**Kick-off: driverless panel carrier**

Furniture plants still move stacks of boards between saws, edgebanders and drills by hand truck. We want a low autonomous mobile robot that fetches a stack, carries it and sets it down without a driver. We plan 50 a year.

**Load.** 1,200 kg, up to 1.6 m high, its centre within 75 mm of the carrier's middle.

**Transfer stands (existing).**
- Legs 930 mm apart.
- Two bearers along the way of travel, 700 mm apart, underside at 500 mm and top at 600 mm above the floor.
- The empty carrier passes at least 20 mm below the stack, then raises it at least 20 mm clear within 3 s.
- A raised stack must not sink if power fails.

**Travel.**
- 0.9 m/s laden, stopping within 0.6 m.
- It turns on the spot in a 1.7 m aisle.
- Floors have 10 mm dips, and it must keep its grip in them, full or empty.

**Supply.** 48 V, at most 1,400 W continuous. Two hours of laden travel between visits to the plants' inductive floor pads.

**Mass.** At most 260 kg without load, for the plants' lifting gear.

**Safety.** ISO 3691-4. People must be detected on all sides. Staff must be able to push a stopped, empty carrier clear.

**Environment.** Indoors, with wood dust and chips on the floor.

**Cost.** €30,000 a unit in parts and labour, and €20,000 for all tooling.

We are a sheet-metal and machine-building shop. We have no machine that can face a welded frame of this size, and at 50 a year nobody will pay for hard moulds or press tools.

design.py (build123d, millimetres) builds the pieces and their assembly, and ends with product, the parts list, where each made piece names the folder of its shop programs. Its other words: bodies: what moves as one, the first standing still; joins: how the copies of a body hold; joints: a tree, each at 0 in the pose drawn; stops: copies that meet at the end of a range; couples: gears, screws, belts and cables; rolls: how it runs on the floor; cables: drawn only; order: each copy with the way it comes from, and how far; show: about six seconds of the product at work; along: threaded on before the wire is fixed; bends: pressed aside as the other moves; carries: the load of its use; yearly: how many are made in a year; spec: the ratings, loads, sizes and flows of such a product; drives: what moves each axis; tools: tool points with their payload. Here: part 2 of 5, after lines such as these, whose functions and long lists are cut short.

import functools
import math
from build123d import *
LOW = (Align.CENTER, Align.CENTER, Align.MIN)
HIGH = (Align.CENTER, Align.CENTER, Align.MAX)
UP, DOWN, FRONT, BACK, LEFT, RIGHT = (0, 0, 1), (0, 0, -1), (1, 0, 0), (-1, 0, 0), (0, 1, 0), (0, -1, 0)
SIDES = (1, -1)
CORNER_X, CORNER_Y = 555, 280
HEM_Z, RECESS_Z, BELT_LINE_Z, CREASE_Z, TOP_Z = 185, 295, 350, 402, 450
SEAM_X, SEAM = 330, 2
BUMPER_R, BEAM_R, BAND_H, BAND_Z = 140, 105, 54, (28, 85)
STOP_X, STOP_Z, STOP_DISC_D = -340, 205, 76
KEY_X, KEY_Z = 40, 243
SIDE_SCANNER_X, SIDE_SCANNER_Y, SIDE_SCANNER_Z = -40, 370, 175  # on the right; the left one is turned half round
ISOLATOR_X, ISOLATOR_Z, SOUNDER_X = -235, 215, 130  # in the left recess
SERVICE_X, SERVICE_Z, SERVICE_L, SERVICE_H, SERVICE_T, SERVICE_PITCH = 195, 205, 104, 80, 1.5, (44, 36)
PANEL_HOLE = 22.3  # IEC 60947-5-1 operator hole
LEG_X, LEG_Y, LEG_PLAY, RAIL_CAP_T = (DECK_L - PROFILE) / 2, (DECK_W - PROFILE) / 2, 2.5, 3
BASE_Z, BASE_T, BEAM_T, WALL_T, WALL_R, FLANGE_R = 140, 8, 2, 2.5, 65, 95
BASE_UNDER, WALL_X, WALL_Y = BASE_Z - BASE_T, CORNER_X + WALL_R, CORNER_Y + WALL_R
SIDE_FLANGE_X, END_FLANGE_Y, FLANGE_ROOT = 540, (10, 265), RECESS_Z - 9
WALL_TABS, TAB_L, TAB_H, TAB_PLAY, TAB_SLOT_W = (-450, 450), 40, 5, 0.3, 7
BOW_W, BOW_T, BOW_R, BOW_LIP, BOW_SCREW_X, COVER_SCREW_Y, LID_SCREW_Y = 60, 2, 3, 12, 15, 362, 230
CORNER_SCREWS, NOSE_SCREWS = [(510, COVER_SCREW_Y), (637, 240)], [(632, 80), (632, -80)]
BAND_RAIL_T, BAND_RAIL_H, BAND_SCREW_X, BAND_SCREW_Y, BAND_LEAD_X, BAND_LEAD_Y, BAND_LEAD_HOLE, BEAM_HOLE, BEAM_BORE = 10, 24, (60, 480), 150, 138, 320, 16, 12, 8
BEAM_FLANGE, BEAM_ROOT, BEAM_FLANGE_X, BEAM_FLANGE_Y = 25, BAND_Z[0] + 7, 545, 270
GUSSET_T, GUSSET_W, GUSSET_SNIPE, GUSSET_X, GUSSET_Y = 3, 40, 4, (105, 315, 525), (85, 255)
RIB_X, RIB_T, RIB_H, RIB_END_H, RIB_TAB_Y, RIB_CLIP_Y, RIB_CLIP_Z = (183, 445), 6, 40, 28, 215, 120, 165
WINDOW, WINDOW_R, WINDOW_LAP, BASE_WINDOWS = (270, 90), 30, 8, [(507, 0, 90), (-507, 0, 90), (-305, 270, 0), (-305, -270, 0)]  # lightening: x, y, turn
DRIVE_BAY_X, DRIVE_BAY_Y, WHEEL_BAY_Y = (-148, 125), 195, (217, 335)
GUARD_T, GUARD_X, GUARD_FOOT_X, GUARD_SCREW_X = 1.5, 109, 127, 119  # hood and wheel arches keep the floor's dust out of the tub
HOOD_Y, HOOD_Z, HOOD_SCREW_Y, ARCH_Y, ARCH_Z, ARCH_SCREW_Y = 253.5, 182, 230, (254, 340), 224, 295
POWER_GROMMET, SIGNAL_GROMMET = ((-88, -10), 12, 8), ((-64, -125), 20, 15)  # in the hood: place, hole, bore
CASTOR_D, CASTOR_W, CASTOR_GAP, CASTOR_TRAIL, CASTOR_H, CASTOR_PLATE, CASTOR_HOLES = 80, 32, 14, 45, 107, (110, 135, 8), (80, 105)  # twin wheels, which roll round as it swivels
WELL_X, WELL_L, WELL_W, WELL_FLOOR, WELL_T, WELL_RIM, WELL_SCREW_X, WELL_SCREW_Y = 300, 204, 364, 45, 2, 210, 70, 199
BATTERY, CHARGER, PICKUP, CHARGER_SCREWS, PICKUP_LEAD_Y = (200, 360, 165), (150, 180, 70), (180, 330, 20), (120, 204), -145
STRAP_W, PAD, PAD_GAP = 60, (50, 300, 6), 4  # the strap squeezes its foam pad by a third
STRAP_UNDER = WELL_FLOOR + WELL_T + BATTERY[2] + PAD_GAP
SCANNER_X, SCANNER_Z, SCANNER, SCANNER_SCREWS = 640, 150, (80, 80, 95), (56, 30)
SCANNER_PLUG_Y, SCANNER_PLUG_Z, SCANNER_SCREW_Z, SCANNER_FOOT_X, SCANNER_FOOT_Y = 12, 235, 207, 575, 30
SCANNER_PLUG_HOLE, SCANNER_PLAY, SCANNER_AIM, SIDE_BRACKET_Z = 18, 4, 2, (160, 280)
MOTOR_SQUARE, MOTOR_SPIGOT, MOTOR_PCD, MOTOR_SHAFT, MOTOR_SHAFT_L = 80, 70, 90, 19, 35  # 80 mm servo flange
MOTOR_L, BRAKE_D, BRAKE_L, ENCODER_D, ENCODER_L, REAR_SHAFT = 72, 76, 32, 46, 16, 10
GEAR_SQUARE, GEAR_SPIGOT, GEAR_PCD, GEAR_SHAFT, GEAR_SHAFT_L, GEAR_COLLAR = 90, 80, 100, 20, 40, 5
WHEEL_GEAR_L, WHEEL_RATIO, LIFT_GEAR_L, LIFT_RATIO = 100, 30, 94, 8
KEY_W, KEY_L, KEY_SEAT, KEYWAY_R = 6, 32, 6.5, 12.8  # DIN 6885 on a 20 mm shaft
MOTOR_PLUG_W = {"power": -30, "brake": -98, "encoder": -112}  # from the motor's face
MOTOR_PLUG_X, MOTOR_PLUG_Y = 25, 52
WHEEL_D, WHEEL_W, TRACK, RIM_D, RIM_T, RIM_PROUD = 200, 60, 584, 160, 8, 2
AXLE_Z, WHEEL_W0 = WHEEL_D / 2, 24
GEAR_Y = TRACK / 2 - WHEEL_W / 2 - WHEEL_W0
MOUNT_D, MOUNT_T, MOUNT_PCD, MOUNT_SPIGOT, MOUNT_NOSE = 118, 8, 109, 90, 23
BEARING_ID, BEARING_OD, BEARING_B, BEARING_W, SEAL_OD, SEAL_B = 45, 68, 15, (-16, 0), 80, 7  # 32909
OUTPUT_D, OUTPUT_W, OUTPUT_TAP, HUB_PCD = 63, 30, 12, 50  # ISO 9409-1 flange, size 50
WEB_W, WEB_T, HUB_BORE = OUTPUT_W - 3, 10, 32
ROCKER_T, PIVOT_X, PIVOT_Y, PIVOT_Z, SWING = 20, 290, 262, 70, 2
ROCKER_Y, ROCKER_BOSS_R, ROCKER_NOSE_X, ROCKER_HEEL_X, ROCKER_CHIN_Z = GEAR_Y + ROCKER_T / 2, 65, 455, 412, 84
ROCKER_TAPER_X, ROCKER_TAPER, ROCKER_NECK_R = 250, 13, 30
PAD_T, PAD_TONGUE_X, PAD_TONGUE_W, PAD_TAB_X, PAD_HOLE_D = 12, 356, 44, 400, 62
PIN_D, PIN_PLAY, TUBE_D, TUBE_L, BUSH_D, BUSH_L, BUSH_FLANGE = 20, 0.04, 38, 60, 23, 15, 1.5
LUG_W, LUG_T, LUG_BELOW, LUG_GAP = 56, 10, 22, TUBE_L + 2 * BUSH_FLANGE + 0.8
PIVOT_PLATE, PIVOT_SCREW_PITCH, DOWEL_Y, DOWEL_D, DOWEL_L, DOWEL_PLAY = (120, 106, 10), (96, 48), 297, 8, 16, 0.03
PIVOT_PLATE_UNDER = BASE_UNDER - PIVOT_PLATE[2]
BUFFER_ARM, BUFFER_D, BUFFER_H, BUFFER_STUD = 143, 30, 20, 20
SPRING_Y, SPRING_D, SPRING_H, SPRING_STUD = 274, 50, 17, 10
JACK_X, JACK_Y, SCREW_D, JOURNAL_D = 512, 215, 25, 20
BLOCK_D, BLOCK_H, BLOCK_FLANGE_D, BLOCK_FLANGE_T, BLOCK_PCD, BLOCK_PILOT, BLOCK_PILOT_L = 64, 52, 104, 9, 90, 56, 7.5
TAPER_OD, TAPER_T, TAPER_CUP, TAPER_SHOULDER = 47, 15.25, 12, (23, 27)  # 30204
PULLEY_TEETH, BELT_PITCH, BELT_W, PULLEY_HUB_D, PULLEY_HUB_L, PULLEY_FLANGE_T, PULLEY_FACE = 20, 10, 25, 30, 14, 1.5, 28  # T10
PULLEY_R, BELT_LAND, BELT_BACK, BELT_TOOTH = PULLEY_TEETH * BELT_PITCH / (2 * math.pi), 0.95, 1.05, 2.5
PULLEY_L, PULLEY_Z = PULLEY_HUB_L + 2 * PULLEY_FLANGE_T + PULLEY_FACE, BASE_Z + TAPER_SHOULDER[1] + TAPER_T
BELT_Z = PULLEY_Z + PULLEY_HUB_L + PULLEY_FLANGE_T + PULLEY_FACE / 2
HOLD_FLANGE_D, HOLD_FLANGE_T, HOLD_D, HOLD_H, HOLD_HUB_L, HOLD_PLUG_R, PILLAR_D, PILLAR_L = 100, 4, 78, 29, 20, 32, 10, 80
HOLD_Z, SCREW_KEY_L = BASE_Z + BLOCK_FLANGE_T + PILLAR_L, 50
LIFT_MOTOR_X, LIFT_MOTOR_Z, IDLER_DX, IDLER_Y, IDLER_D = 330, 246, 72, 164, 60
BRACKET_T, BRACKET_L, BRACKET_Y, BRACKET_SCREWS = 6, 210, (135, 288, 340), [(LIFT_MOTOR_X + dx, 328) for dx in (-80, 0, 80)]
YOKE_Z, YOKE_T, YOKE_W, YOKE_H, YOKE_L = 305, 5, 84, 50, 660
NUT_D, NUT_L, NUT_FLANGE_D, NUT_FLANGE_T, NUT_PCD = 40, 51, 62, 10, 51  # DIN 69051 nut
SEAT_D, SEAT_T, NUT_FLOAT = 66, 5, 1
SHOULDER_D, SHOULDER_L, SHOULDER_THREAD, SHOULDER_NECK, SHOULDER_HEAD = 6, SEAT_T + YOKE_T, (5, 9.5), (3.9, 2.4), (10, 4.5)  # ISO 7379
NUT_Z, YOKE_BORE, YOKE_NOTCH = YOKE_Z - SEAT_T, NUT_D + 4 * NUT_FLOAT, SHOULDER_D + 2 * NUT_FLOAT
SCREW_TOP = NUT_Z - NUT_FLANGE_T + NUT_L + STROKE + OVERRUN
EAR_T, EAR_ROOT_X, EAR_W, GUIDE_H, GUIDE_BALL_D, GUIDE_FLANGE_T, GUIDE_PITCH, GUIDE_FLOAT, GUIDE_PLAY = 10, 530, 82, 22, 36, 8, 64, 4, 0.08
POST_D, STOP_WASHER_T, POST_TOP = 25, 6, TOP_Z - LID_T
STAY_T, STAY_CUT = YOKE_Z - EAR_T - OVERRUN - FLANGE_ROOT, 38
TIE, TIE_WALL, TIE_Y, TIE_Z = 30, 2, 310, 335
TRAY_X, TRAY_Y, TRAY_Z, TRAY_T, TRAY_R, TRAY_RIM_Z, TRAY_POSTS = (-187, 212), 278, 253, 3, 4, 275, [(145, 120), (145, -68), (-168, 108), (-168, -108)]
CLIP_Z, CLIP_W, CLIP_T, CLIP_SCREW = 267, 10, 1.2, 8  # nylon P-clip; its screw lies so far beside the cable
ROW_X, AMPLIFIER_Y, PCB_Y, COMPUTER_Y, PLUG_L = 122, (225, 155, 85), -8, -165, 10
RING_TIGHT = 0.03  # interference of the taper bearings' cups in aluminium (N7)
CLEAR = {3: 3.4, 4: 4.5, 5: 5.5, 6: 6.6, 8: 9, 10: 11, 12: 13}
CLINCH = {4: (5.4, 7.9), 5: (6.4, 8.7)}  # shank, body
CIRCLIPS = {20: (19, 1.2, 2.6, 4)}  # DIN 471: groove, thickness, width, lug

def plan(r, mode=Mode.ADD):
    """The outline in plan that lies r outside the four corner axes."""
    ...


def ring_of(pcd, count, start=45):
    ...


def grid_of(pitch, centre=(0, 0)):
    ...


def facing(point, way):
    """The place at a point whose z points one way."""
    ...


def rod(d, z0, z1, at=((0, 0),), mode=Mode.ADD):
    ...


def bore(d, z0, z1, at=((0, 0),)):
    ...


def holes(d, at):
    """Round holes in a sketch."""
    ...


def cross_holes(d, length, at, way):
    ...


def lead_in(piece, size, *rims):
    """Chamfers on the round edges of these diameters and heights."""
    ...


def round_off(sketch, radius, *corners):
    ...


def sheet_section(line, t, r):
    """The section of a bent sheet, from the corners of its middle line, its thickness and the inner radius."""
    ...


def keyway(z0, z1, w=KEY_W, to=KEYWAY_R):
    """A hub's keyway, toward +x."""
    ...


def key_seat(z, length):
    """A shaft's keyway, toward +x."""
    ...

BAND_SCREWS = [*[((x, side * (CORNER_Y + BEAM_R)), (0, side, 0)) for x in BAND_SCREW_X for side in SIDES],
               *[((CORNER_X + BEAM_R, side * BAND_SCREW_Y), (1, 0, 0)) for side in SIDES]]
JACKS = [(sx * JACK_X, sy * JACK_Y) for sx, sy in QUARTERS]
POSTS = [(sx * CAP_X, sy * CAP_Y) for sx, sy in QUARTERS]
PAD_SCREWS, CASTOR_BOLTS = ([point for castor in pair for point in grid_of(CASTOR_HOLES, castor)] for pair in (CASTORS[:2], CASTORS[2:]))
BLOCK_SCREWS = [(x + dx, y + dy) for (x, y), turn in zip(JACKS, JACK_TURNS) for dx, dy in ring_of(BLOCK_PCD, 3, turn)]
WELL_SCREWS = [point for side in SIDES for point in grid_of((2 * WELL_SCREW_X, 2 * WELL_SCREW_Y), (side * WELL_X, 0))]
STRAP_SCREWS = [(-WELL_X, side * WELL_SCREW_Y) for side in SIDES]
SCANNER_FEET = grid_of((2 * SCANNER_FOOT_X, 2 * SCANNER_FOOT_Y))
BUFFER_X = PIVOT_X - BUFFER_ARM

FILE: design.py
BUFFERS, BOGIE_SPRINGS = [(BUFFER_X, side * ROCKER_Y) for side in SIDES], [(JACK_X, side * SPRING_Y) for side in SIDES]
HOOD_SCREWS, ARCH_SCREWS = (grid_of((2 * GUARD_SCREW_X, 2 * y)) for y in (HOOD_SCREW_Y, ARCH_SCREW_Y))
PIVOT_SCREWS = [point for side in SIDES for point in grid_of(PIVOT_SCREW_PITCH, (PIVOT_X, side * ROCKER_Y))]
DOWELS = [(PIVOT_X + way * PIVOT_SCREW_PITCH[0] / 2, side * DOWEL_Y) for side in SIDES for way in SIDES]
LUG_Y = [side * PIVOT_Y + way * (LUG_GAP + LUG_T) / 2 for side in SIDES for way in SIDES]
BAND_LEADS = [(side * BAND_LEAD_X, -side * BAND_LEAD_Y) for side in SIDES]
BASE_TAPS = {6: [*BLOCK_SCREWS, *WELL_SCREWS, *STRAP_SCREWS, *SCANNER_FEET, *TRAY_POSTS, *HOOD_SCREWS, *ARCH_SCREWS], 8: [*BRACKET_SCREWS, *PIVOT_SCREWS], 10: BOGIE_SPRINGS}
WINDOW_PLACES = [Pos(x, y) * Rot(0, 0, turn) for x, y, turn in BASE_WINDOWS]


def make_base_plate():
    with BuildPart() as plate:
        with BuildSketch(Plane.XY.offset(BASE_UNDER)):
            plan(BEAM_R - BEAM_T - 0.2)
            RectangleRounded(144, 2 * GEAR_Y, 15, mode=Mode.SUBTRACT)  # the drives
            with Locations((sum(DRIVE_BAY_X) / 2, 0)):
                RectangleRounded(DRIVE_BAY_X[1] - DRIVE_BAY_X[0], 2 * DRIVE_BAY_Y, 30, mode=Mode.SUBTRACT)
            with Locations(*[(0, side * sum(WHEEL_BAY_Y) / 2) for side in SIDES]):  # wheels and rockers
                RectangleRounded(WHEEL_D + 12, WHEEL_BAY_Y[1] - WHEEL_BAY_Y[0], 10, mode=Mode.SUBTRACT)
            with Locations(*[(side * WELL_X, 0) for side in SIDES]):
                RectangleRounded(WELL_L + 2 * WELL_T + 2, WELL_W + 4 * WELL_T + 1, 3, mode=Mode.SUBTRACT)
            with Locations(*WINDOW_PLACES):
                RectangleRounded(*WINDOW, WINDOW_R, mode=Mode.SUBTRACT)
            with Locations(*[(x, side * (WALL_Y + (TAB_PLAY - TAB_SLOT_W) / 2)) for x in WALL_TABS for side in SIDES]):  # the walls' tabs lie against the outer edges
                Rectangle(TAB_L + TAB_PLAY, TAB_SLOT_W, mode=Mode.SUBTRACT)
            with Locations(*[(x, side * RIB_TAB_Y) for x in RIB_X for side in SIDES]):
                Rectangle(TAB_SLOT_W, TAB_L + TAB_PLAY, mode=Mode.SUBTRACT)
            holes(DOWEL_D + DOWEL_PLAY, DOWELS)
            holes(BLOCK_PILOT + 0.4, JACKS)
            holes(CLEAR[10], CASTOR_BOLTS)
            holes(CLEAR[8], BUFFERS)
            holes(CLEAR[12], POSTS)
            holes(BAND_LEAD_HOLE, BAND_LEADS)
            for d, points in BASE_TAPS.items():
                holes(d, points)
        extrude(amount=BASE_T)
    return plate.part


@functools.cache
def make_window_cover():
    """It is bedded in sealant over a lightening window of the base plate."""
    with BuildPart() as cover:
        with BuildSketch():
            RectangleRounded(*[size + 2 * WINDOW_LAP for size in WINDOW], WINDOW_R + WINDOW_LAP)
        extrude(amount=GUARD_T)
    return cover.part


def guard_section(under, rear, front):
    """A hat in x and z that stands on the base plate, with its feet's tips at rear and front."""
    x, foot, top = GUARD_X + GUARD_T / 2, BASE_Z + GUARD_T / 2, under + GUARD_T / 2
    return sheet_section([(rear, foot), (-x, foot), (-x, top), (x, top), (x, foot), (front, foot)], GUARD_T, GUARD_T)


def make_drive_hood():
    """It shuts the drive bay from arch to arch, and passes under the belt."""
    with BuildPart() as hood:
        extrude(Plane.XZ * guard_section(HOOD_Z, DRIVE_BAY_X[0] - WINDOW_LAP, DRIVE_BAY_X[1] + WINDOW_LAP), HOOD_Y, both=True)
        bore(CLEAR[6], BASE_Z, BASE_Z + GUARD_T, HOOD_SCREWS)
        for (x, y), hole, _ in (POWER_GROMMET, SIGNAL_GROMMET):
            bore(hole, HOOD_Z, HOOD_Z + GUARD_T, [(side * x, side * y) for side in SIDES])
    return hood.part


@functools.cache
def make_wheel_arch():
    """It is drawn as the left one. Its cheek stands between tyre and belt; the wall shuts its other side."""
    t, (inner, outer) = GUARD_T, ARCH_Y
    top, bracket_y = ARCH_Z + t / 2, SIDE_SCANNER_Y - SCANNER[0] / 2 - WALL_T
    with BuildPart() as arch:
        extrude(Plane.XZ.offset(-outer) * guard_section(ARCH_Z, -GUARD_FOOT_X, GUARD_FOOT_X), outer - inner, dir=RIGHT)
        with Locations((0, inner, top)):  # relief for the cheek's bend
            Box(2 * GUARD_FOOT_X, 6 * t, 5 * t, mode=Mode.SUBTRACT)
        extrude(Plane.YZ * sheet_section([(inner + t / 2, HOOD_Z - 1), (inner + t / 2, top), (outer, top)], t, t), GUARD_X - 1.5 * t, both=True)
        with BuildSketch(Plane.XY.offset(ARCH_Z)), Locations((-SIDE_SCANNER_X, bracket_y - 1)):  # round the side scanner's bracket
            RectangleRounded(SCANNER[1] + 2 * SCANNER_PLAY + 3 * WALL_T + 2, 40, 5, align=(Align.CENTER, Align.MIN))
        extrude(amount=t, mode=Mode.SUBTRACT)
        bore(CLEAR[6], BASE_Z, BASE_Z + t, ARCH_SCREWS[::2])
    return arch.part


RIB_CLIP_SCREW = (RIB_T / 2, RIB_CLIP_Y, RIB_CLIP_Z - 4 - CLIP_SCREW)


@functools.cache
def make_cross_rib():
    """It stands on the base plate from wall to wall: one beside the bogies' pivots, one beside the front jacks."""
    end = WALL_Y - WALL_T
    half = [(end, BASE_Z), (end, BASE_Z + RIB_END_H), (end - 50, BASE_Z + RIB_END_H), (end - 100, BASE_Z + RIB_H)]
    with BuildPart() as rib:
        with BuildSketch(Plane.YZ):
            Polygon(*half, *[(-y, z) for y, z in half[::-1]], align=None)
            with Locations(*[(side * RIB_TAB_Y, BASE_Z) for side in SIDES]):
                Rectangle(TAB_L, TAB_H, align=(Align.CENTER, Align.MAX))
            holes(4, [RIB_CLIP_SCREW[1:]])
        extrude(amount=RIB_T / 2, both=True)
    return rib.part


def wall_nuts(side):
    """The clinch nuts for the covers in one wall's flanges."""
    along = [(k * SEAM_X + dx, COVER_SCREW_Y) for k in SIDES for dx in (-BOW_SCREW_X, BOW_SCREW_X)]
    return [(x, side * y) for x, y in [(0, COVER_SCREW_Y), *along, *[(k * x, y) for k in SIDES for x, y in (*CORNER_SCREWS, NOSE_SCREWS[0])]]]


def wall(side, devices):
    """One side of the black tub, round to the middle of both ends, with holes for panel devices."""
    x, y, top = WALL_X - WALL_T / 2, WALL_Y - WALL_T / 2, RECESS_Z - WALL_T / 2
    reach = FLANGE_R - WALL_R + WALL_T / 2
    with BuildPart() as sheet:
        outline = sheet_section([(x, 0), (x, side * y), (-x, side * y), (-x, 0)], WALL_T, WALL_R - WALL_T)
        extrude(Plane.XY.offset(BASE_Z) * outline, FLANGE_ROOT - BASE_Z, dir=(0, 0, 1))
        flange = sheet_section([(side * y, FLANGE_ROOT), (side * y, top), (side * (y + reach), top)], WALL_T, WALL_T)
        extrude(Plane.YZ * flange, SIDE_FLANGE_X, both=True)
        for end in SIDES:
            flange = sheet_section([(end * x, FLANGE_ROOT), (end * x, top), (end * (x + reach), top)], WALL_T, WALL_T)
            extrude(Plane.XZ.offset(-side * END_FLANGE_Y[0]) * flange, END_FLANGE_Y[1] - END_FLANGE_Y[0], dir=(0, side, 0))
        with Locations(*[(tab, side * y, BASE_Z) for tab in WALL_TABS]):
            Box(TAB_L, WALL_T, TAB_H, align=HIGH)
        with BuildSketch(Plane.YZ):  # the scanners' windows
            RectangleRounded(SCANNER[1] + 2 * SCANNER_PLAY, 2 * (SCANNER_Z + SCANNER[2] + 6), 6)
        extrude(amount=WALL_X + 1, both=True, mode=Mode.SUBTRACT)
        with BuildSketch(Plane.XZ.offset(-side * y)), Locations((-side * SIDE_SCANNER_X, SIDE_SCANNER_Z + SCANNER[2] / 2)):
            RectangleRounded(SCANNER[1] + 2 * SCANNER_PLAY, SCANNER[2] + 2 * SCANNER_PLAY, 10)
        extrude(amount=WALL_T, both=True, mode=Mode.SUBTRACT)
        cross_holes(PANEL_HOLE, 10, [(u, side * y, z) for u, z in devices], (0, 1, 0))
        bore(CLINCH[5][0], top - WALL_T, RECESS_Z, wall_nuts(side))
    return sheet.part


def make_left_wall():
    return wall(1, [(STOP_X, STOP_Z), (ISOLATOR_X, ISOLATOR_Z), (SOUNDER_X, KEY_Z)])


def make_right_wall():
    return wall(-1, [(STOP_X, STOP_Z), (KEY_X, KEY_Z), *grid_of(SERVICE_PITCH, (SERVICE_X, SERVICE_Z))])


@functools.cache
def make_bumper_beam():
    """A flange along the foot of each straight leads a push on the lower edge to the gussets: 3 kN over 100 mm gives 220 MPa at most."""
    x, y, foot = CORNER_X + BEAM_R - BEAM_T / 2, CORNER_Y + BEAM_R - BEAM_T / 2, BAND_Z[0] + BEAM_T / 2

    def flange(web):
        return sheet_section([(web, BEAM_ROOT), (web, foot), (web - math.copysign(BEAM_FLANGE - BEAM_T / 2, web), foot)], BEAM_T, BEAM_T)

    with BuildPart() as beam:
        outline = sheet_section([(0, y), (x, y), (x, -y), (0, -y)], BEAM_T, BEAM_R - BEAM_T)
        extrude(Plane.XY.offset(BEAM_ROOT) * outline, BASE_Z - 1 - BEAM_ROOT, dir=UP)
        extrude(Plane.XZ * flange(x), BEAM_FLANGE_Y, both=True)
        for side in SIDES:
            extrude(Plane.YZ * flange(side * y), BEAM_FLANGE_X, dir=FRONT)
        for z in BAND_Z:
            for point, way in BAND_SCREWS:
                cross_holes(CLEAR[5], 10, [(*point, z + BAND_H / 2)], way)
            cross_holes(BEAM_HOLE, 10, [(BAND_LEAD_X, -y, z + BAND_H / 2)], (0, 1, 0))
    return beam.part


@functools.cache
def make_bumper_gusset():
    """It is welded to the base plate, the beam and the beam's flange. Its x runs inward from the beam, its y is up."""
    foot, snipe = BAND_Z[0] + BEAM_T, GUSSET_SNIPE
    with BuildPart() as gusset:
        with BuildSketch():
            Polygon((0, foot + snipe), (snipe, foot), (BEAM_FLANGE - 2 * BEAM_T, foot), (GUSSET_W, BASE_UNDER), (snipe, BASE_UNDER), (0, BASE_UNDER - snipe), align=None)
        extrude(amount=GUSSET_T / 2, both=True)
    return gusset.part


@functools.cache
def make_pivot_plate():
    """With its two lugs it is the fork of a bogie, dowelled and screwed under the base plate. It is drawn as the left one."""
    with BuildPart() as plate:
        with BuildSketch(Plane.XY.offset(PIVOT_PLATE_UNDER)):
            with Locations((PIVOT_X, PIVOT_Y)):
                RectangleRounded(*PIVOT_PLATE[:2], 8)
            with Locations(*[(PIVOT_X, y) for y in LUG_Y[:2]]):
                Rectangle(TAB_L / 2 + TAB_PLAY, LUG_T + TAB_PLAY, mode=Mode.SUBTRACT)
            holes(CLEAR[8], PIVOT_SCREWS[:4])
            holes(DOWEL_D, DOWELS[:2])
        extrude(amount=PIVOT_PLATE[2])
    return plate.part


@functools.cache
def make_pivot_lug():
    high = PIVOT_PLATE_UNDER - PIVOT_Z
    with BuildPart() as lug:
        with BuildSketch() as outline:
            with Locations((0, high)):
                Rectangle(LUG_W, high + LUG_BELOW, align=(Align.CENTER, Align.MAX))
                Rectangle(TAB_L / 2, TAB_H, align=(Align.CENTER, Align.MIN))
            fillet(outline.vertices().group_by(Axis.Y)[0], 20)
            Circle(PIN_D / 2, mode=Mode.SUBTRACT)
        extrude(amount=LUG_T / 2, both=True)
        cross_holes(5, 2 * LUG_BELOW, [(0, -LUG_BELOW, 0)], LEFT)  # a set screw in the inner lug keeps the pin from turning
    return lug.part


CASTOR_AXLE_Z, CASTOR_WHEEL_Y = CASTOR_D / 2 - CASTOR_H, (CASTOR_GAP + CASTOR_W) / 2


@functools.cache
def make_castor_plate():
    with BuildPart() as plate:
        with BuildSketch():
            RectangleRounded(*CASTOR_PLATE[:2], 10)
            holes(CLEAR[10], grid_of(CASTOR_HOLES))
        extrude(amount=-CASTOR_PLATE[2])
        rod(84, -14, -CASTOR_PLATE[2])  # upper ball race
        rod(20, -22.2, -14)  # king pin
        rod(30, -25, -22.2)
    return plate.part


@functools.cache
def make_castor_fork():
    """One blade, between the two wheels."""
    with BuildPart() as fork:
        with BuildSketch(Plane.XZ):
            Polygon((30, -22), (-40, -22), (-CASTOR_TRAIL - 18, CASTOR_AXLE_Z - 14), (-CASTOR_TRAIL + 12, CASTOR_AXLE_Z - 18), (30, -36), align=None)
        extrude(amount=CASTOR_GAP / 2 - 0.2, both=True)
        rod(84, -22, -14.1)  # lower ball race
        bore(20.2, -22, -14)
        bore(30.4, -25.2, -22)
        with Locations(facing((-CASTOR_TRAIL, 0, CASTOR_AXLE_Z), LEFT)):
            Cylinder(8.5, CASTOR_GAP + 2 * CASTOR_W - 2)
        with Locations(*[facing((-CASTOR_TRAIL, side * (CASTOR_GAP / 2 + CASTOR_W - 4.8), CASTOR_AXLE_Z), (0, side, 0)) for side in SIDES]):
            Cylinder(12, 4, align=LOW)
    return fork.part


@functools.cache
def make_castor_wheel():
    r, w = CASTOR_D / 2, CASTOR_W / 2
    with BuildPart() as wheel:
        with BuildSketch(Plane.XZ) as section:
            with BuildLine():
                ThreePointArc((r - 1, -w), (r, 0), (r - 1, w))  # the crowned tread
                Polyline((r - 1, w), (0, w), (0, -w), (r - 1, -w))
            make_face()
            round_off(section, 3, (r, w), (r, -w))
        revolve(axis=Axis.Z)
        bore(CASTOR_D - 28, w - 5, w)
        bore(17.2, -w, w)
    return wheel.part


@functools.cache
def make_castor_riser():
    """A piece of flat bar that brings a rear castor down to the floor."""
    with BuildPart() as riser:
        Box(*CASTOR_PLATE[:2], BASE_UNDER - CASTOR_H, align=LOW)
        bore(CLEAR[10], 0, BASE_UNDER - CASTOR_H, grid_of(CASTOR_HOLES))
    return riser.part


@functools.cache
def make_well():
    """A pan that hangs in the base plate, for the battery or the charger. Sealant shuts its corners and ends."""
    t = WELL_T
    x, y, floor, rim = (WELL_L + t) / 2, (WELL_W + t) / 2, WELL_FLOOR + t / 2, BASE_Z + t / 2
    with BuildPart() as well:
        extrude(Plane.YZ * sheet_section([(-WELL_RIM, rim), (-y, rim), (-y, floor), (y, floor), (y, rim), (WELL_RIM, rim)], t, t), WELL_L / 2 - 2 * t, both=True)
        extrude(Plane.XZ * sheet_section([(-x, BASE_UNDER), (-x, floor), (x, floor), (x, BASE_UNDER)], t, t), WELL_W / 2 - 2 * t, both=True)
        bore(CLEAR[6], BASE_Z, BASE_Z + t, [(k * WELL_SCREW_X, side * WELL_SCREW_Y) for k in (-1, 0, 1) for side in SIDES])
        bore(CLEAR[5], WELL_FLOOR, WELL_FLOOR + t, grid_of(CHARGER_SCREWS))
        bore(20, WELL_FLOOR, WELL_FLOOR + t, [(0, PICKUP_LEAD_Y)])
    return well.part


def make_battery_strap():
    t = WELL_T
    y, foot, top = (WELL_W + t) / 2, BASE_Z + 1.5 * t, STRAP_UNDER + t / 2
    with BuildPart() as strap:
        extrude(Plane.YZ * sheet_section([(-WELL_RIM, foot), (-y, foot), (-y, top), (y, top), (y, foot), (WELL_RIM, foot)], t, t), STRAP_W / 2, both=True)
        bore(CLEAR[6], BASE_Z, foot + t, [(0, side * WELL_SCREW_Y) for side in SIDES])
    return strap.part


def make_battery_pad():
    with BuildPart() as pad:
        with BuildSketch():
            RectangleRounded(*PAD[:2], 5)
        extrude(amount=PAD[2])
    return pad.part


SCANNER_BACK = SCANNER_X - SCANNER[0] / 2
SCANNER_HOLES = grid_of(SCANNER_SCREWS, (0, SCANNER_SCREW_Z))
SCANNER_PLUGS = [(SCANNER_BACK, side * SCANNER_PLUG_Y, SCANNER_PLUG_Z) for side in SIDES]  # Ethernet; supply and stop circuit


@functools.cache
def make_scanner_bracket():
    """Its two cheeks shut the wall's window behind the scanner against fingers and chips."""
    t, high = WALL_T, SCANNER_Z + SCANNER[2] + 10
    x, y, wall_x = SCANNER_BACK - t / 2, SCANNER[1] / 2 + SCANNER_PLAY + t, WALL_X - t - SCANNER_AIM
    with BuildPart() as bracket:
        extrude(Plane.XY.offset(BASE_Z + 2.5 * t) * sheet_section([(wall_x, y), (x, y), (x, -y), (wall_x, -y)], t, t), high - BASE_Z - 2.5 * t, dir=UP)
        extrude(Plane.XZ * sheet_section([(SCANNER_FOOT_X - 14, BASE_Z + t / 2), (x, BASE_Z + t / 2), (x, high)], t, t), y - 2 * t, both=True)
        with BuildSketch(Plane.XY.offset(BASE_Z)):  # slots, to aim it
            with Locations(*[(SCANNER_FOOT_X, side * SCANNER_FOOT_Y) for side in SIDES]):
                SlotCenterToCenter(2 * SCANNER_AIM, CLEAR[6])
        extrude(amount=t, mode=Mode.SUBTRACT)
        cross_holes(CLEAR[5], 10, [(SCANNER_BACK, y, z) for y, z in SCANNER_HOLES], (1, 0, 0))
        cross_holes(SCANNER_PLUG_HOLE, 10, SCANNER_PLUGS, (1, 0, 0))
    return bracket.part


@functools.cache
def make_side_bracket():
    """A channel that is welded behind a side wall's window, with a floor against the wheel's dust. It is drawn round a scanner that stands as the front one does."""
    t, (low, high) = WALL_T, (z - SIDE_SCANNER_Z + SCANNER_Z for z in SIDE_BRACKET_Z)
    x, y, wall_x = SCANNER_BACK - t / 2, SCANNER[1] / 2 + SCANNER_PLAY + t, SCANNER_X - SIDE_SCANNER_Y + WALL_Y - t
    with BuildPart() as bracket:
        extrude(Plane.XY.offset(low + 2.5 * t) * sheet_section([(wall_x, y), (x, y), (x, -y), (wall_x, -y)], t, t), high - low - 2.5 * t, dir=UP)
        extrude(Plane.XZ * sheet_section([(x, high), (x, low + t / 2), (wall_x, low + t / 2)], t, t), y - 2 * t, both=True)
        cross_holes(CLEAR[5], 10, [(SCANNER_BACK, y, z) for y, z in SCANNER_HOLES], (1, 0, 0))
        cross_holes(SCANNER_PLUG_HOLE, 10, SCANNER_PLUGS, (1, 0, 0))
    return bracket.part


@functools.cache
def make_scanner():
    """It hangs head down, so that it looks out over the bumper. The tub hides half the round from each, so there is one to each side."""
    with BuildPart() as scanner:
        with Locations((SCANNER_X, 0, SCANNER_Z + 35)):
            Box(*SCANNER[:2], SCANNER[2] - 35, align=LOW)
            fillet(scanner.edges().filter_by(Axis.Z).group_by(Axis.X)[-1], 30)
            Cone(37, 29, 29, align=HIGH)
        rod(76, SCANNER_Z, SCANNER_Z + 6, [(SCANNER_X, 0)])
        with Locations(*[facing(point, BACK) for point in SCANNER_PLUGS]):
            Cylinder(7, 15, align=LOW)
        cross_holes(5, 20, [(SCANNER_BACK, y, z) for y, z in SCANNER_HOLES], (1, 0, 0))
    return scanner.part


# ---------------------------------------------------------------- servo motor and gearboxes

MOTOR_SCREWS, GEAR_SCREWS = ring_of(MOTOR_PCD, 4), ring_of(GEAR_PCD, 4)
BRAKE_W, ENCODER_W, MOTOR_END = -MOTOR_L, -MOTOR_L - BRAKE_L, -MOTOR_L - BRAKE_L - ENCODER_L
KEY_ON_GEAR, COUPLING_L = 23, MOTOR_SHAFT_L + 4


def angled_plug(name, size, foot, ways=(FRONT,)):
    """A socket with its keyed right-angle plug, whose cable leaves toward +x; or a T plug for two cables."""
    w = MOTOR_PLUG_W[name]
    with Locations((0, foot, w)):
        Box(size, MOTOR_PLUG_Y + size / 2 - foot, size, align=(Align.CENTER, Align.MIN, Align.CENTER))
    with Locations(*[facing((0, MOTOR_PLUG_Y, w), way) for way in ways]):
        Cylinder(0.42 * size, MOTOR_PLUG_X, align=LOW)


@functools.cache
def make_motor_case():
    with BuildPart() as case:
        with BuildSketch():
            RectangleRounded(MOTOR_SQUARE, MOTOR_SQUARE, 5)
        extrude(amount=-MOTOR_L)
        with BuildSketch(Plane.XY.offset(-8)):  # room for the flange's screws
            with Locations(*ring_of(MOTOR_PCD + 18, 4)):
                Circle(15)
        extrude(amount=-MOTOR_L, mode=Mode.SUBTRACT)
        rod(MOTOR_SPIGOT, 0, 3)
        angled_plug("power", 18, MOTOR_SQUARE / 2)
        bore(CLEAR[5], -8, 0, MOTOR_SCREWS)
        bore(72, 9 - MOTOR_L, -10)
        bore(MOTOR_SHAFT + 0.1, -10, 3)
        bore(REAR_SHAFT + 0.1, -MOTOR_L, -10)
    return case.part


@functools.cache
def make_motor_stator():
    with BuildPart() as stator:
        rod(72, 18 - MOTOR_L, -19)
        rod(66, 11 - MOTOR_L, -12)  # end windings
        bore(43, -MOTOR_L, 0)
    return stator.part


@functools.cache
def make_motor_rotor(end):
    with BuildPart() as rotor:
        rod(MOTOR_SHAFT, -19, MOTOR_SHAFT_L)
        rod(26, 9.1 - MOTOR_L, -10.1)
        rod(42, 18 - MOTOR_L, -19)  # magnets
        rod(REAR_SHAFT, end + 4, -19)
        with Locations((MOTOR_SHAFT / 2 - 0.5, 0, 20)):  # its key
            Box(6, KEY_W, 25)
        lead_in(rotor, 0.5, (MOTOR_SHAFT, MOTOR_SHAFT_L))
    return rotor.part


@functools.cache
def make_motor_brake():
    with BuildPart() as brake:
        rod(BRAKE_D, ENCODER_W, BRAKE_W - 6)  # coil, springs and armature
        rod(7, BRAKE_W - 6, BRAKE_W, ring_of(65, 3, 90))
        angled_plug("brake", 10, BRAKE_D / 2 - 1)
        bore(21, ENCODER_W, BRAKE_W)
    return brake.part


@functools.cache
def make_brake_disc():
    with BuildPart() as disc:
        rod(56, BRAKE_W - 5.9, BRAKE_W - 0.1)
        rod(20, BRAKE_W - 16, BRAKE_W - 1)
        bore(REAR_SHAFT, ENCODER_W, BRAKE_W)
    return disc.part


@functools.cache
def make_motor_encoder():
    with BuildPart() as encoder:
        rod(ENCODER_D, MOTOR_END, ENCODER_W)
        lead_in(encoder, 1.5, (ENCODER_D, MOTOR_END))
        angled_plug("encoder", 10, ENCODER_D / 2 - 1, (FRONT, BACK))
        bore(ENCODER_D - 8, MOTOR_END + 3, ENCODER_W)
    return encoder.part


@functools.cache
def make_encoder_disc():
    with BuildPart() as disc:
        rod(ENCODER_D - 12, MOTOR_END + 5, MOTOR_END + 7)
        rod(16, MOTOR_END + 5, MOTOR_END + 13)
        bore(REAR_SHAFT, MOTOR_END, ENCODER_W)
    return disc.part


def motor_adapter(length, gears_end):
    """A gearbox's flange for the motor, and its rooms for coupling and gears."""
    with BuildSketch(Plane.XY.offset(-length)) as flange:
        RectangleRounded(MOTOR_SQUARE, MOTOR_SQUARE, 5)
    extrude(flange.sketch, 18)
    bore(5, -length, 12 - length, MOTOR_SCREWS)
    bore(MOTOR_SPIGOT + 0.04, -length, 3.5 - length)
    bore(30, -length, COUPLING_L - length)
    bore(36.1, 4.9 - length, COUPLING_L - length)
    bore(64, COUPLING_L - length, gears_end)  # the ring gear


def make_lift_gearbox():
    with BuildPart() as case:
        with BuildSketch():
            RectangleRounded(GEAR_SQUARE, GEAR_SQUARE, 8)
        extrude(amount=-12)
        rod(GEAR_SPIGOT, -LIFT_GEAR_L, 3)
        lead_in(case, 0.5, (GEAR_SPIGOT, 3))
        motor_adapter(LIFT_GEAR_L, -12)
        bore(8, -12, 0, GEAR_SCREWS)
        bore(30.1, -12, 3)
    return case.part


@functools.cache
def make_gearbox_input(length):
    with BuildPart() as sun:
        rod(36, 5 - length, COUPLING_L - length)
        rod(14, COUPLING_L - length, COUPLING_L + 14 - length)
        bore(MOTOR_SHAFT, -length, MOTOR_SHAFT_L + 1 - length)
        keyway(-length, MOTOR_SHAFT_L + 1 - length, to=MOTOR_SHAFT / 2 + 2.8)
    return sun.part


def make_lift_gearbox_carrier():
    with BuildPart() as carrier:
        rod(62, COUPLING_L + 0.2 - LIFT_GEAR_L, -12.1)
        rod(30, -12.1, GEAR_COLLAR)
        rod(GEAR_SHAFT, GEAR_COLLAR, GEAR_SHAFT_L)
        lead_in(carrier, 0.5, (GEAR_SHAFT, GEAR_SHAFT_L))
        bore(14.4, -LIFT_GEAR_L, COUPLING_L + 14.2 - LIFT_GEAR_L)
        bore(6, GEAR_SHAFT_L - 18, GEAR_SHAFT_L)  # DIN 332 tapped centre
        key_seat(KEY_ON_GEAR, KEY_L)
    return carrier.part


# ---------------------------------------------------------------- wheel drive and bogie

HUB_SCREWS, MOUNT_SCREWS = ring_of(HUB_PCD, 8), ring_of(MOUNT_PCD, 8, 22.5)
OUTPUT_SHOULDER, BEARING_MID = BEARING_W[1] + BEARING_B, (BEARING_ID + BEARING_OD) / 2

@functools.cache
def make_wheel_gearbox():
    with BuildPart() as case:
        rod(MOUNT_D, -MOUNT_T, 0)
        rod(MOUNT_SPIGOT, -MOUNT_NOSE, MOUNT_NOSE)
        rod(GEAR_SPIGOT, -WHEEL_GEAR_L, 0)
        lead_in(case, 1, (MOUNT_SPIGOT, MOUNT_NOSE))
        motor_adapter(WHEEL_GEAR_L, BEARING_W[0])
        bore(BEARING_OD, BEARING_W[0], MOUNT_NOSE)
        bore(SEAL_OD, MOUNT_NOSE - SEAL_B, MOUNT_NOSE)
        bore(CLEAR[5], -MOUNT_T, 0, MOUNT_SCREWS)
    return case.part


@functools.cache
def make_wheel_gearbox_carrier():
    with BuildPart() as carrier:
        rod(62, COUPLING_L + 0.2 - WHEEL_GEAR_L, BEARING_W[0] - 2)
        rod(BEARING_ID + 8, BEARING_W[0] - 2, BEARING_W[0])
        rod(BEARING_ID, BEARING_W[0], OUTPUT_SHOULDER)
        rod(BEARING_ID + 8, OUTPUT_SHOULDER, OUTPUT_W)
        rod(OUTPUT_D, OUTPUT_SHOULDER + 1, OUTPUT_W)
        lead_in(carrier, 0.5, (OUTPUT_D, OUTPUT_W))
        bore(14.4, -WHEEL_GEAR_L, COUPLING_L + 14.2 - WHEEL_GEAR_L)
        bore(6, OUTPUT_W - OUTPUT_TAP, OUTPUT_W, HUB_SCREWS)
    return carrier.part


@functools.cache
def make_wheel_hub():
    inner, outer, dish = WHEEL_W0 - RIM_PROUD, WHEEL_W0 + WHEEL_W + RIM_PROUD, RIM_D - 2 * RIM_T
    with BuildPart() as hub:
        rod(RIM_D, inner, outer)  # the tyre's mould shuts on both ends of the rim
        bore(dish, inner, WEB_W)
        bore(dish, WEB_W + WEB_T, outer)
        bore(OUTPUT_D + 0.04, WEB_W, OUTPUT_W)
        bore(HUB_BORE, inner, outer)
        lead_in(hub, 1, *[(d, w) for d in (RIM_D, dish) for w in (inner, outer)])
        lead_in(hub, 0.5, (OUTPUT_D + 0.04, WEB_W))
        bore(CLEAR[6], WEB_W, outer, HUB_SCREWS)
    return hub.part


@functools.cache
def make_tyre():
    with BuildPart() as tyre:
        rod(WHEEL_D, WHEEL_W0, WHEEL_W0 + WHEEL_W)
        fillet(tyre.edges().filter_by(GeomType.CIRCLE), 6)
        bore(RIM_D, WHEEL_W0, WHEEL_W0 + WHEEL_W)
    return tyre.part


@functools.cache
def make_rocker():
    """Drawn in x and z of the robot. Its back meets a buffer when the wheel rises; its nose carries the castor's pad, over the wheels that swivel under it.
    The castors take no side force, so its arm carries all of it in a curve: it is thick, and tapers toward the wheel."""
    keel = AXLE_Z - ROCKER_BOSS_R
    corners = [(ROCKER_TAPER_X, keel), (PIVOT_X + 50, keel), (ROCKER_HEEL_X, keel + 25), (ROCKER_HEEL_X, ROCKER_CHIN_Z), (ROCKER_NOSE_X, ROCKER_CHIN_Z + 4), (ROCKER_NOSE_X, CASTOR_H),
               (WHEEL_D / 2, CASTOR_H), (40, AXLE_Z + 45), (0, keel + ROCKER_TAPER_X * math.tan(math.radians(ROCKER_TAPER)))]
    with BuildPart() as rocker:
        with BuildSketch() as outline:
            Polygon(*corners, align=None)
            round_off(outline, 8, *[corners[k] for k in (1, 2, 3, 4)])
            with Locations((0, AXLE_Z)):
                Circle(ROCKER_BOSS_R)
            round_off(outline, ROCKER_NECK_R, corners[6], (ROCKER_BOSS_R, corners[-1][1]))
            with Locations((PAD_TAB_X, CASTOR_H)):
                Rectangle(TAB_L, TAB_H, align=(Align.CENTER, Align.MIN))
            holes(MOUNT_SPIGOT + 0.4, [(0, AXLE_Z)])
            holes(5, [(x, AXLE_Z + z) for x, z in MOUNT_SCREWS])
            holes(TUBE_D + 0.4, [(PIVOT_X, PIVOT_Z)])
        extrude(amount=ROCKER_T / 2, both=True)
    return rocker.part


@functools.cache
def make_castor_pad():
    """Its tongue is welded on a rocker's nose, either way up; the bogie's spring stands in its hole. Its x is the robot's."""
    x0, x1, y = JACK_X - CASTOR_PLATE[0] / 2, JACK_X + CASTOR_PLATE[0] / 2, CASTOR_PLATE[1] / 2
    half = [(PAD_TONGUE_X, -PAD_TONGUE_W / 2), (x0, -y), (x1, -y)]
    with BuildPart() as pad:
        with BuildSketch() as outline:
            Polygon(*half, *[(x, -y) for x, y in half[::-1]], align=None)
            fillet(outline.vertices(), 10)
            with Locations((PAD_TAB_X, 0)):
                Rectangle(TAB_L + TAB_PLAY, ROCKER_T + TAB_PLAY, mode=Mode.SUBTRACT)
            holes(10, grid_of(CASTOR_HOLES, (JACK_X, 0)))
            holes(PAD_HOLE_D, [(JACK_X, SPRING_Y - ROCKER_Y)])
        extrude(amount=PAD_T)
    return pad.part


@functools.cache
def make_bush_tube():
    """It holds a rocker's two dry bushes."""
    with BuildPart() as tube:
        rod(TUBE_D, 0, TUBE_L)
        bore(BUSH_D, 0, TUBE_L)
        lead_in(tube, 0.8, *[(d, z) for d in (TUBE_D, BUSH_D) for z in (0, TUBE_L)])
    return tube.part


PIN_GRIP = LUG_GAP + 2 * LUG_T + 0.7


@functools.cache
def make_pivot_pin():
    groove, t = CIRCLIPS[PIN_D][:2]
    with BuildPart() as pin:
        rod(PIN_D - PIN_PLAY, 0, PIN_GRIP + 5)
        bore(PIN_D, PIN_GRIP, PIN_GRIP + t + 0.1)
        rod(groove, 0, PIN_GRIP + 2)
        rod(PIN_D + 7, -4, 0)
        lead_in(pin, 1, (PIN_D - PIN_PLAY, PIN_GRIP + 5))
    return pin.part


@functools.cache
def make_buffer():
    with BuildPart() as buffer:
        rod(BUFFER_D, -BUFFER_H, 0)
        fillet(buffer.edges().group_by(Axis.Z)[0], 5)
        rod(8, 0, BUFFER_STUD)
    return buffer.part


@functools.cache
def make_bogie_spring():
    with BuildPart() as spring:
        rod(SPRING_D, -SPRING_H, 0)
        fillet(spring.edges().group_by(Axis.Z)[0], 3)
        rod(10, 0, SPRING_STUD)
    return spring.part


# ---------------------------------------------------------------- lift

IDLERS = [(LIFT_MOTOR_X + side * IDLER_DX, IDLER_Y) for side in SIDES]
NUT_SCREWS = ring_of(NUT_PCD, 4)
LOCK_NUT_TOP = BASE_Z + TAPER_SHOULDER[0] - TAPER_T
PULLEY_TOP = PULLEY_Z + PULLEY_L
SCREW_SHOULDER, KEY_ON_SCREW = PULLEY_TOP + HOLD_HUB_L, PULLEY_TOP + HOLD_HUB_L - SCREW_KEY_L / 2 - 2
BLOCK_HOLES, GUIDE_HOLES = ring_of(BLOCK_PCD, 3, 0), [(0, side * GUIDE_PITCH / 2) for side in SIDES]
SET_SCREW_Z = PULLEY_HUB_L / 2


@functools.cache
def make_bearing_block():
    """Greased for life, between a lip seal above and a sealing cap below."""
    seat = TAPER_OD - RING_TIGHT
    with BuildPart() as block:
        rod(BLOCK_FLANGE_D, 0, BLOCK_FLANGE_T)
        rod(BLOCK_D, 0, BLOCK_H)
        rod(BLOCK_PILOT, -BLOCK_PILOT_L, 0)
        bore(seat, -BLOCK_PILOT_L, TAPER_SHOULDER[0])
        bore(seat, TAPER_SHOULDER[1], BLOCK_H)
        bore(TAPER_OD - 6, 0, BLOCK_H)
        lead_in(block, 0.8, (BLOCK_PILOT, -BLOCK_PILOT_L), (seat, -BLOCK_PILOT_L), (BLOCK_D, BLOCK_H), (seat, BLOCK_H), (BLOCK_FLANGE_D, 0))
        bore(CLEAR[6], 0, BLOCK_FLANGE_T, BLOCK_HOLES)
    return block.part


@functools.cache
def make_taper_cup():
    with BuildPart() as cup:
        rod(TAPER_OD, 0, TAPER_CUP)
        Cone(18.2, 21, TAPER_CUP, align=LOW, mode=Mode.SUBTRACT)
    return cup.part


@functools.cache
def make_taper_cone():
    with BuildPart() as cone:  # inner ring and rollers
        with BuildSketch(Plane.XZ):
            Polygon((JOURNAL_D / 2, 1.25), (14, 1.25), (18.73, 2.5), (20.95, TAPER_CUP), (16.5, 13.2), (16, TAPER_T), (JOURNAL_D / 2, TAPER_T), align=None)
        revolve(axis=Axis.Z)
    return cone.part


@functools.cache
def make_lock_nut():
    with BuildPart() as nut:  # KM4
        rod(32, -6, 0)
        bore(JOURNAL_D, -6, 0)
        with PolarLocations(16, 4):
            Box(4, 4, 12, mode=Mode.SUBTRACT)
    return nut.part


@functools.cache
def make_ball_screw():
    with BuildPart() as screw:
        rod(JOURNAL_D, LOCK_NUT_TOP - 8, SCREW_SHOULDER)
        rod(SCREW_D, SCREW_SHOULDER, SCREW_TOP)  # the ball thread, at its major diameter
        lead_in(screw, 0.8, (JOURNAL_D, LOCK_NUT_TOP - 8), (SCREW_D, SCREW_TOP))
        key_seat(KEY_ON_SCREW, SCREW_KEY_L)
        bore(8, SCREW_TOP - 18, SCREW_TOP)
    return screw.part


@functools.cache
def make_ball_nut():
    with BuildPart() as nut:
        with BuildSketch():
            Circle(NUT_FLANGE_D / 2)
            holes(SHOULDER_THREAD[0], NUT_SCREWS)
        extrude(amount=-NUT_FLANGE_T)
        rod(NUT_D, 0, NUT_L - NUT_FLANGE_T)
        lead_in(nut, 0.8, (NUT_D, NUT_L - NUT_FLANGE_T))
        bore(SCREW_D + 0.1, -NUT_FLANGE_T, NUT_L)
    return nut.part


@functools.cache
def make_nut_seat():
    """Laden it bears 2.3 MPa and gives 0.5 mm; sideways it has about 1 kN/mm."""
    with BuildPart() as seat:
        with BuildSketch():
            Circle(SEAT_D / 2)
            Circle(NUT_D / 2 + NUT_FLOAT, mode=Mode.SUBTRACT)
            for turn in (45, -45):
                SlotCenterToCenter(NUT_PCD, YOKE_NOTCH, rotation=turn, mode=Mode.SUBTRACT)
        extrude(amount=SEAT_T)
    return seat.part


@functools.cache
def make_screw_brake():
    with BuildPart() as brake:
        rod(HOLD_FLANGE_D, 0, HOLD_FLANGE_T)
        rod(HOLD_D, 0, HOLD_H)  # armature, springs and coil
        rod(10, HOLD_H, HOLD_H + PLUG_L, [(-HOLD_PLUG_R, 0)])
        bore(PULLEY_HUB_D + 2, 0, HOLD_H)
        bore(HOLD_D - 10, HOLD_FLANGE_T, HOLD_FLANGE_T + 6)
        bore(CLEAR[6], 0, HOLD_FLANGE_T, BLOCK_HOLES)
    return brake.part


@functools.cache
def make_screw_brake_hub():
    with BuildPart() as hub:
        rod(PULLEY_HUB_D, PULLEY_TOP, SCREW_SHOULDER)
        rod(HOLD_D - 12, HOLD_Z + HOLD_FLANGE_T + 0.1, HOLD_Z + HOLD_FLANGE_T + 5.9)  # the lined disc
        bore(JOURNAL_D, PULLEY_TOP, SCREW_SHOULDER)
        keyway(PULLEY_TOP, SCREW_SHOULDER)
    return hub.part


@functools.cache
def make_stop_washer():
    with BuildPart() as washer:
        with BuildSketch():
            Circle(NUT_D / 2 - 2)
            Circle(CLEAR[8] / 2, mode=Mode.SUBTRACT)
        extrude(amount=STOP_WASHER_T)
    return washer.part


def make_pulley_washer():
    """It keeps the drive pulley against the collar of the gearbox's shaft."""
    with BuildPart() as washer:
        with BuildSketch():
            Circle(PULLEY_HUB_D / 2)
            Circle(CLEAR[6] / 2, mode=Mode.SUBTRACT)
        extrude(amount=STOP_WASHER_T)
    return washer.part


@functools.cache
def make_pulley():
    """A tooth gap lies at +x, over the keyway."""
    tip = PULLEY_R - BELT_LAND
    with BuildPart() as pulley:
        rod(PULLEY_HUB_D, 0, PULLEY_HUB_L)
        for z in (PULLEY_HUB_L, PULLEY_L - PULLEY_FLANGE_T):
            rod(2 * tip + 6, z, z + PULLEY_FLANGE_T)
        with BuildSketch(Plane.XY.offset(PULLEY_HUB_L + PULLEY_FLANGE_T)):
            Circle(tip)
            with PolarLocations(tip, PULLEY_TEETH):
                Polygon((-2.8, -1.8), (0, -3.2), (0, 3.2), (-2.8, 1.8), align=None, mode=Mode.SUBTRACT)
        extrude(amount=PULLEY_FACE)
        bore(JOURNAL_D, 0, PULLEY_L)
        keyway(0, PULLEY_L)
    return pulley.part


def make_drive_pulley():
    with BuildPart() as pulley:
        add(make_pulley())
        cross_holes(4, 8, [(0, PULLEY_HUB_D / 2 - 3, SET_SCREW_Z)], (0, 1, 0))
    return pulley.part


# The belt's way, counter-clockwise: each wheel's centre and pitch radius, negative where the belt's back runs on it.
IDLER_R = -IDLER_D / 2 - BELT_BACK
BELT_WHEELS = [(JACKS[0], PULLEY_R), (IDLERS[0], IDLER_R), ((LIFT_MOTOR_X, JACK_Y), PULLEY_R), (IDLERS[1], IDLER_R), (JACKS[2], PULLEY_R), (JACKS[3], PULLEY_R), (JACKS[1], PULLEY_R)]


def belt_legs():
    """For each wheel: how far along the belt its arc starts, the belt's heading there, the angle of wrap, and the straight run after it."""
    headings, runs = [], []
    for (a, ra), (b, rb) in zip(BELT_WHEELS, BELT_WHEELS[1:] + BELT_WHEELS[:1]):
        headings.append(math.atan2(b[1] - a[1], b[0] - a[0]) - math.asin((rb - ra) / math.dist(a, b)))
        runs.append(math.sqrt(math.dist(a, b) ** 2 - (rb - ra) ** 2))
    legs, along = [], 0
    for k, (_, r) in enumerate(BELT_WHEELS):
        wrap = (math.copysign(1, r) * (headings[k] - headings[k - 1])) % math.tau
        legs.append((along, headings[k - 1], wrap, runs[k]))
        along += wrap * abs(r) + runs[k]
    return legs, along


BELT_LEGS, BELT_L = belt_legs()
BELT_TEETH = round(BELT_L / BELT_PITCH)


def on_belt(s, out):
    """The point s along the pitch line, and out from it toward the belt's back."""
    s %= BELT_L
    ((x, y), r), (start, heading, wrap, _) = [pair for pair in zip(BELT_WHEELS, BELT_LEGS) if pair[1][0] <= s + 1e-9][-1]
    arc = min(s - start, wrap * abs(r))
    heading, run = heading + arc / r, s - start - arc
    return x + (r + out) * math.sin(heading) + run * math.cos(heading), y - (r + out) * math.cos(heading) + run * math.sin(heading)


def pulley_turn(centre):
    """The angle at which a pulley stands in mesh with the belt."""
    start, _, wrap, _ = BELT_LEGS[[c for c, _ in BELT_WHEELS].index(centre)]
    step = BELT_L / BELT_TEETH
    x, y = on_belt(round((start + wrap * PULLEY_R / 2) / step) * step, 0)
    return math.degrees(math.atan2(y - centre[1], x - centre[0])) % (360 / PULLEY_TEETH)


def make_belt():
    flank = [(-2.65, -BELT_LAND - 0.12), (-1.5, -BELT_LAND - BELT_TOOTH), (1.5, -BELT_LAND - BELT_TOOTH), (2.65, -BELT_LAND - 0.12)]
    teeth = [on_belt(k * BELT_L / BELT_TEETH + u, out + 0.24 * (abs(u) > 2)) for k in range(BELT_TEETH) for u, out in flank]
    with BuildPart() as belt:
        with BuildLine() as back:
            for (_, r), (start, _, wrap, run) in zip(BELT_WHEELS, BELT_LEGS):
                arc = wrap * abs(r)
                ThreePointArc(*[on_belt(start + share * arc, BELT_BACK) for share in (0, 0.5, 1)])
                Line(on_belt(start + arc, BELT_BACK), on_belt(start + arc + run, BELT_BACK))
        extrude(Face(back.wire(), [Wire.make_polygon(teeth)]), BELT_W, dir=(0, 0, 1), clean=False)
    return belt.part


BRACKET_UNDER, IDLER_FOOT = LIFT_MOTOR_Z - BRACKET_T, 194


@functools.cache
def make_idler_sleeve():
    with BuildPart() as sleeve:
        rod(17, IDLER_FOOT, BRACKET_UNDER)
        rod(24, IDLER_FOOT, BELT_Z - 15.1)
        rod(24, BELT_Z + 15.1, BRACKET_UNDER)
        bore(10.2, IDLER_FOOT, BRACKET_UNDER)
    return sleeve.part


@functools.cache
def make_idler_roller():
    with BuildPart() as roller:
        rod(IDLER_D, BELT_Z - 15, BELT_Z + 15)
        lead_in(roller, 1, (IDLER_D, BELT_Z - 15), (IDLER_D, BELT_Z + 15))
        bore(17.1, IDLER_FOOT, BRACKET_UNDER)
    return roller.part


def make_motor_bracket():
    tip, upright, toe = BRACKET_Y
    top, foot = LIFT_MOTOR_Z - BRACKET_T / 2, BASE_Z + BRACKET_T / 2
    with BuildPart() as bracket:
        extrude(Plane.YZ.offset(LIFT_MOTOR_X) * sheet_section([(tip, top), (upright, top), (upright, foot), (toe, foot)], BRACKET_T, 8), BRACKET_L / 2, both=True)
        with BuildSketch(Plane.XY.offset(BRACKET_UNDER)):
            with Locations((LIFT_MOTOR_X, JACK_Y)):
                Circle(GEAR_SPIGOT / 2 + 0.2)
                with Locations(*GEAR_SCREWS):
                    Circle(CLEAR[8] / 2)
            with Locations(*IDLERS):  # the idlers slide, to tighten the belt
                SlotCenterToCenter(16, CLEAR[10], rotation=90)
        extrude(amount=BRACKET_T, mode=Mode.SUBTRACT)
        bore(CLEAR[8], BASE_Z, BASE_Z + BRACKET_T, BRACKET_SCREWS)
    return bracket.part


POST_TAPS, POST_TAP_ROOM = (24, 24), 6  # M12 from below, M10 from above


@functools.cache
def make_guide_post():
    """Held at its foot and by a stay close under the guide bearing, it has about 6 kN/mm with the deck raised."""
    with BuildPart() as post:
        rod(POST_D - PIN_PLAY, BASE_Z, POST_TOP)
        lead_in(post, 1, (POST_D - PIN_PLAY, BASE_Z), (POST_D - PIN_PLAY, POST_TOP))
        bore(12, BASE_Z, BASE_Z + POST_TAPS[0])
        bore(10.2, BASE_Z, BASE_Z + POST_TAPS[0] + POST_TAP_ROOM)
        bore(10, POST_TOP - POST_TAPS[1], POST_TOP)
        bore(8.5, POST_TOP - POST_TAPS[1] - POST_TAP_ROOM, POST_TOP)
    return post.part


@functools.cache
def make_post_stay():
    """It is welded on a wall's corner, either way up, between the two flanges. It steadies a guide post, and is the lift's lower stop."""
    with BuildPart() as stay:
        with BuildSketch() as outline:
            plan(WALL_R)
            with Locations((SIDE_FLANGE_X + TAB_PLAY, END_FLANGE_Y[1] + TAB_PLAY)):
                Rectangle(2 * WALL_R, 2 * WALL_R, align=Align.MIN, mode=Mode.INTERSECT)
            chamfer(outline.vertices().sort_by_distance((0, 0, 0))[0], STAY_CUT)
            holes(POST_D, POSTS[:1])
        extrude(amount=STAY_T / 2, both=True)
    return stay.part


@functools.cache
def make_yoke():
    x, web = (YOKE_W - YOKE_T) / 2, YOKE_Z + YOKE_T / 2
    line = [(JACK_X - x, YOKE_Z + YOKE_H), (JACK_X - x, web), (JACK_X + x, web), (JACK_X + x, YOKE_Z + YOKE_H)]
    with BuildPart() as yoke:
        extrude(Plane.XZ * sheet_section(line, YOKE_T, YOKE_T), YOKE_L / 2, both=True)
        for side in SIDES:
            bore(YOKE_BORE, YOKE_Z, YOKE_Z + YOKE_T, [(JACK_X, side * JACK_Y)])
            bore(YOKE_NOTCH, YOKE_Z, YOKE_Z + YOKE_T, [(JACK_X + dx, side * JACK_Y + dy) for dx, dy in NUT_SCREWS])
            bore(CLEAR[10], YOKE_Z, YOKE_Z + YOKE_T, [(LEG_X, side * LEG_Y)])
            cross_holes(6, 20, [(JACK_X - x, side * TIE_Y, TIE_Z)], (1, 0, 0))  # it vents the tie
    return yoke.part
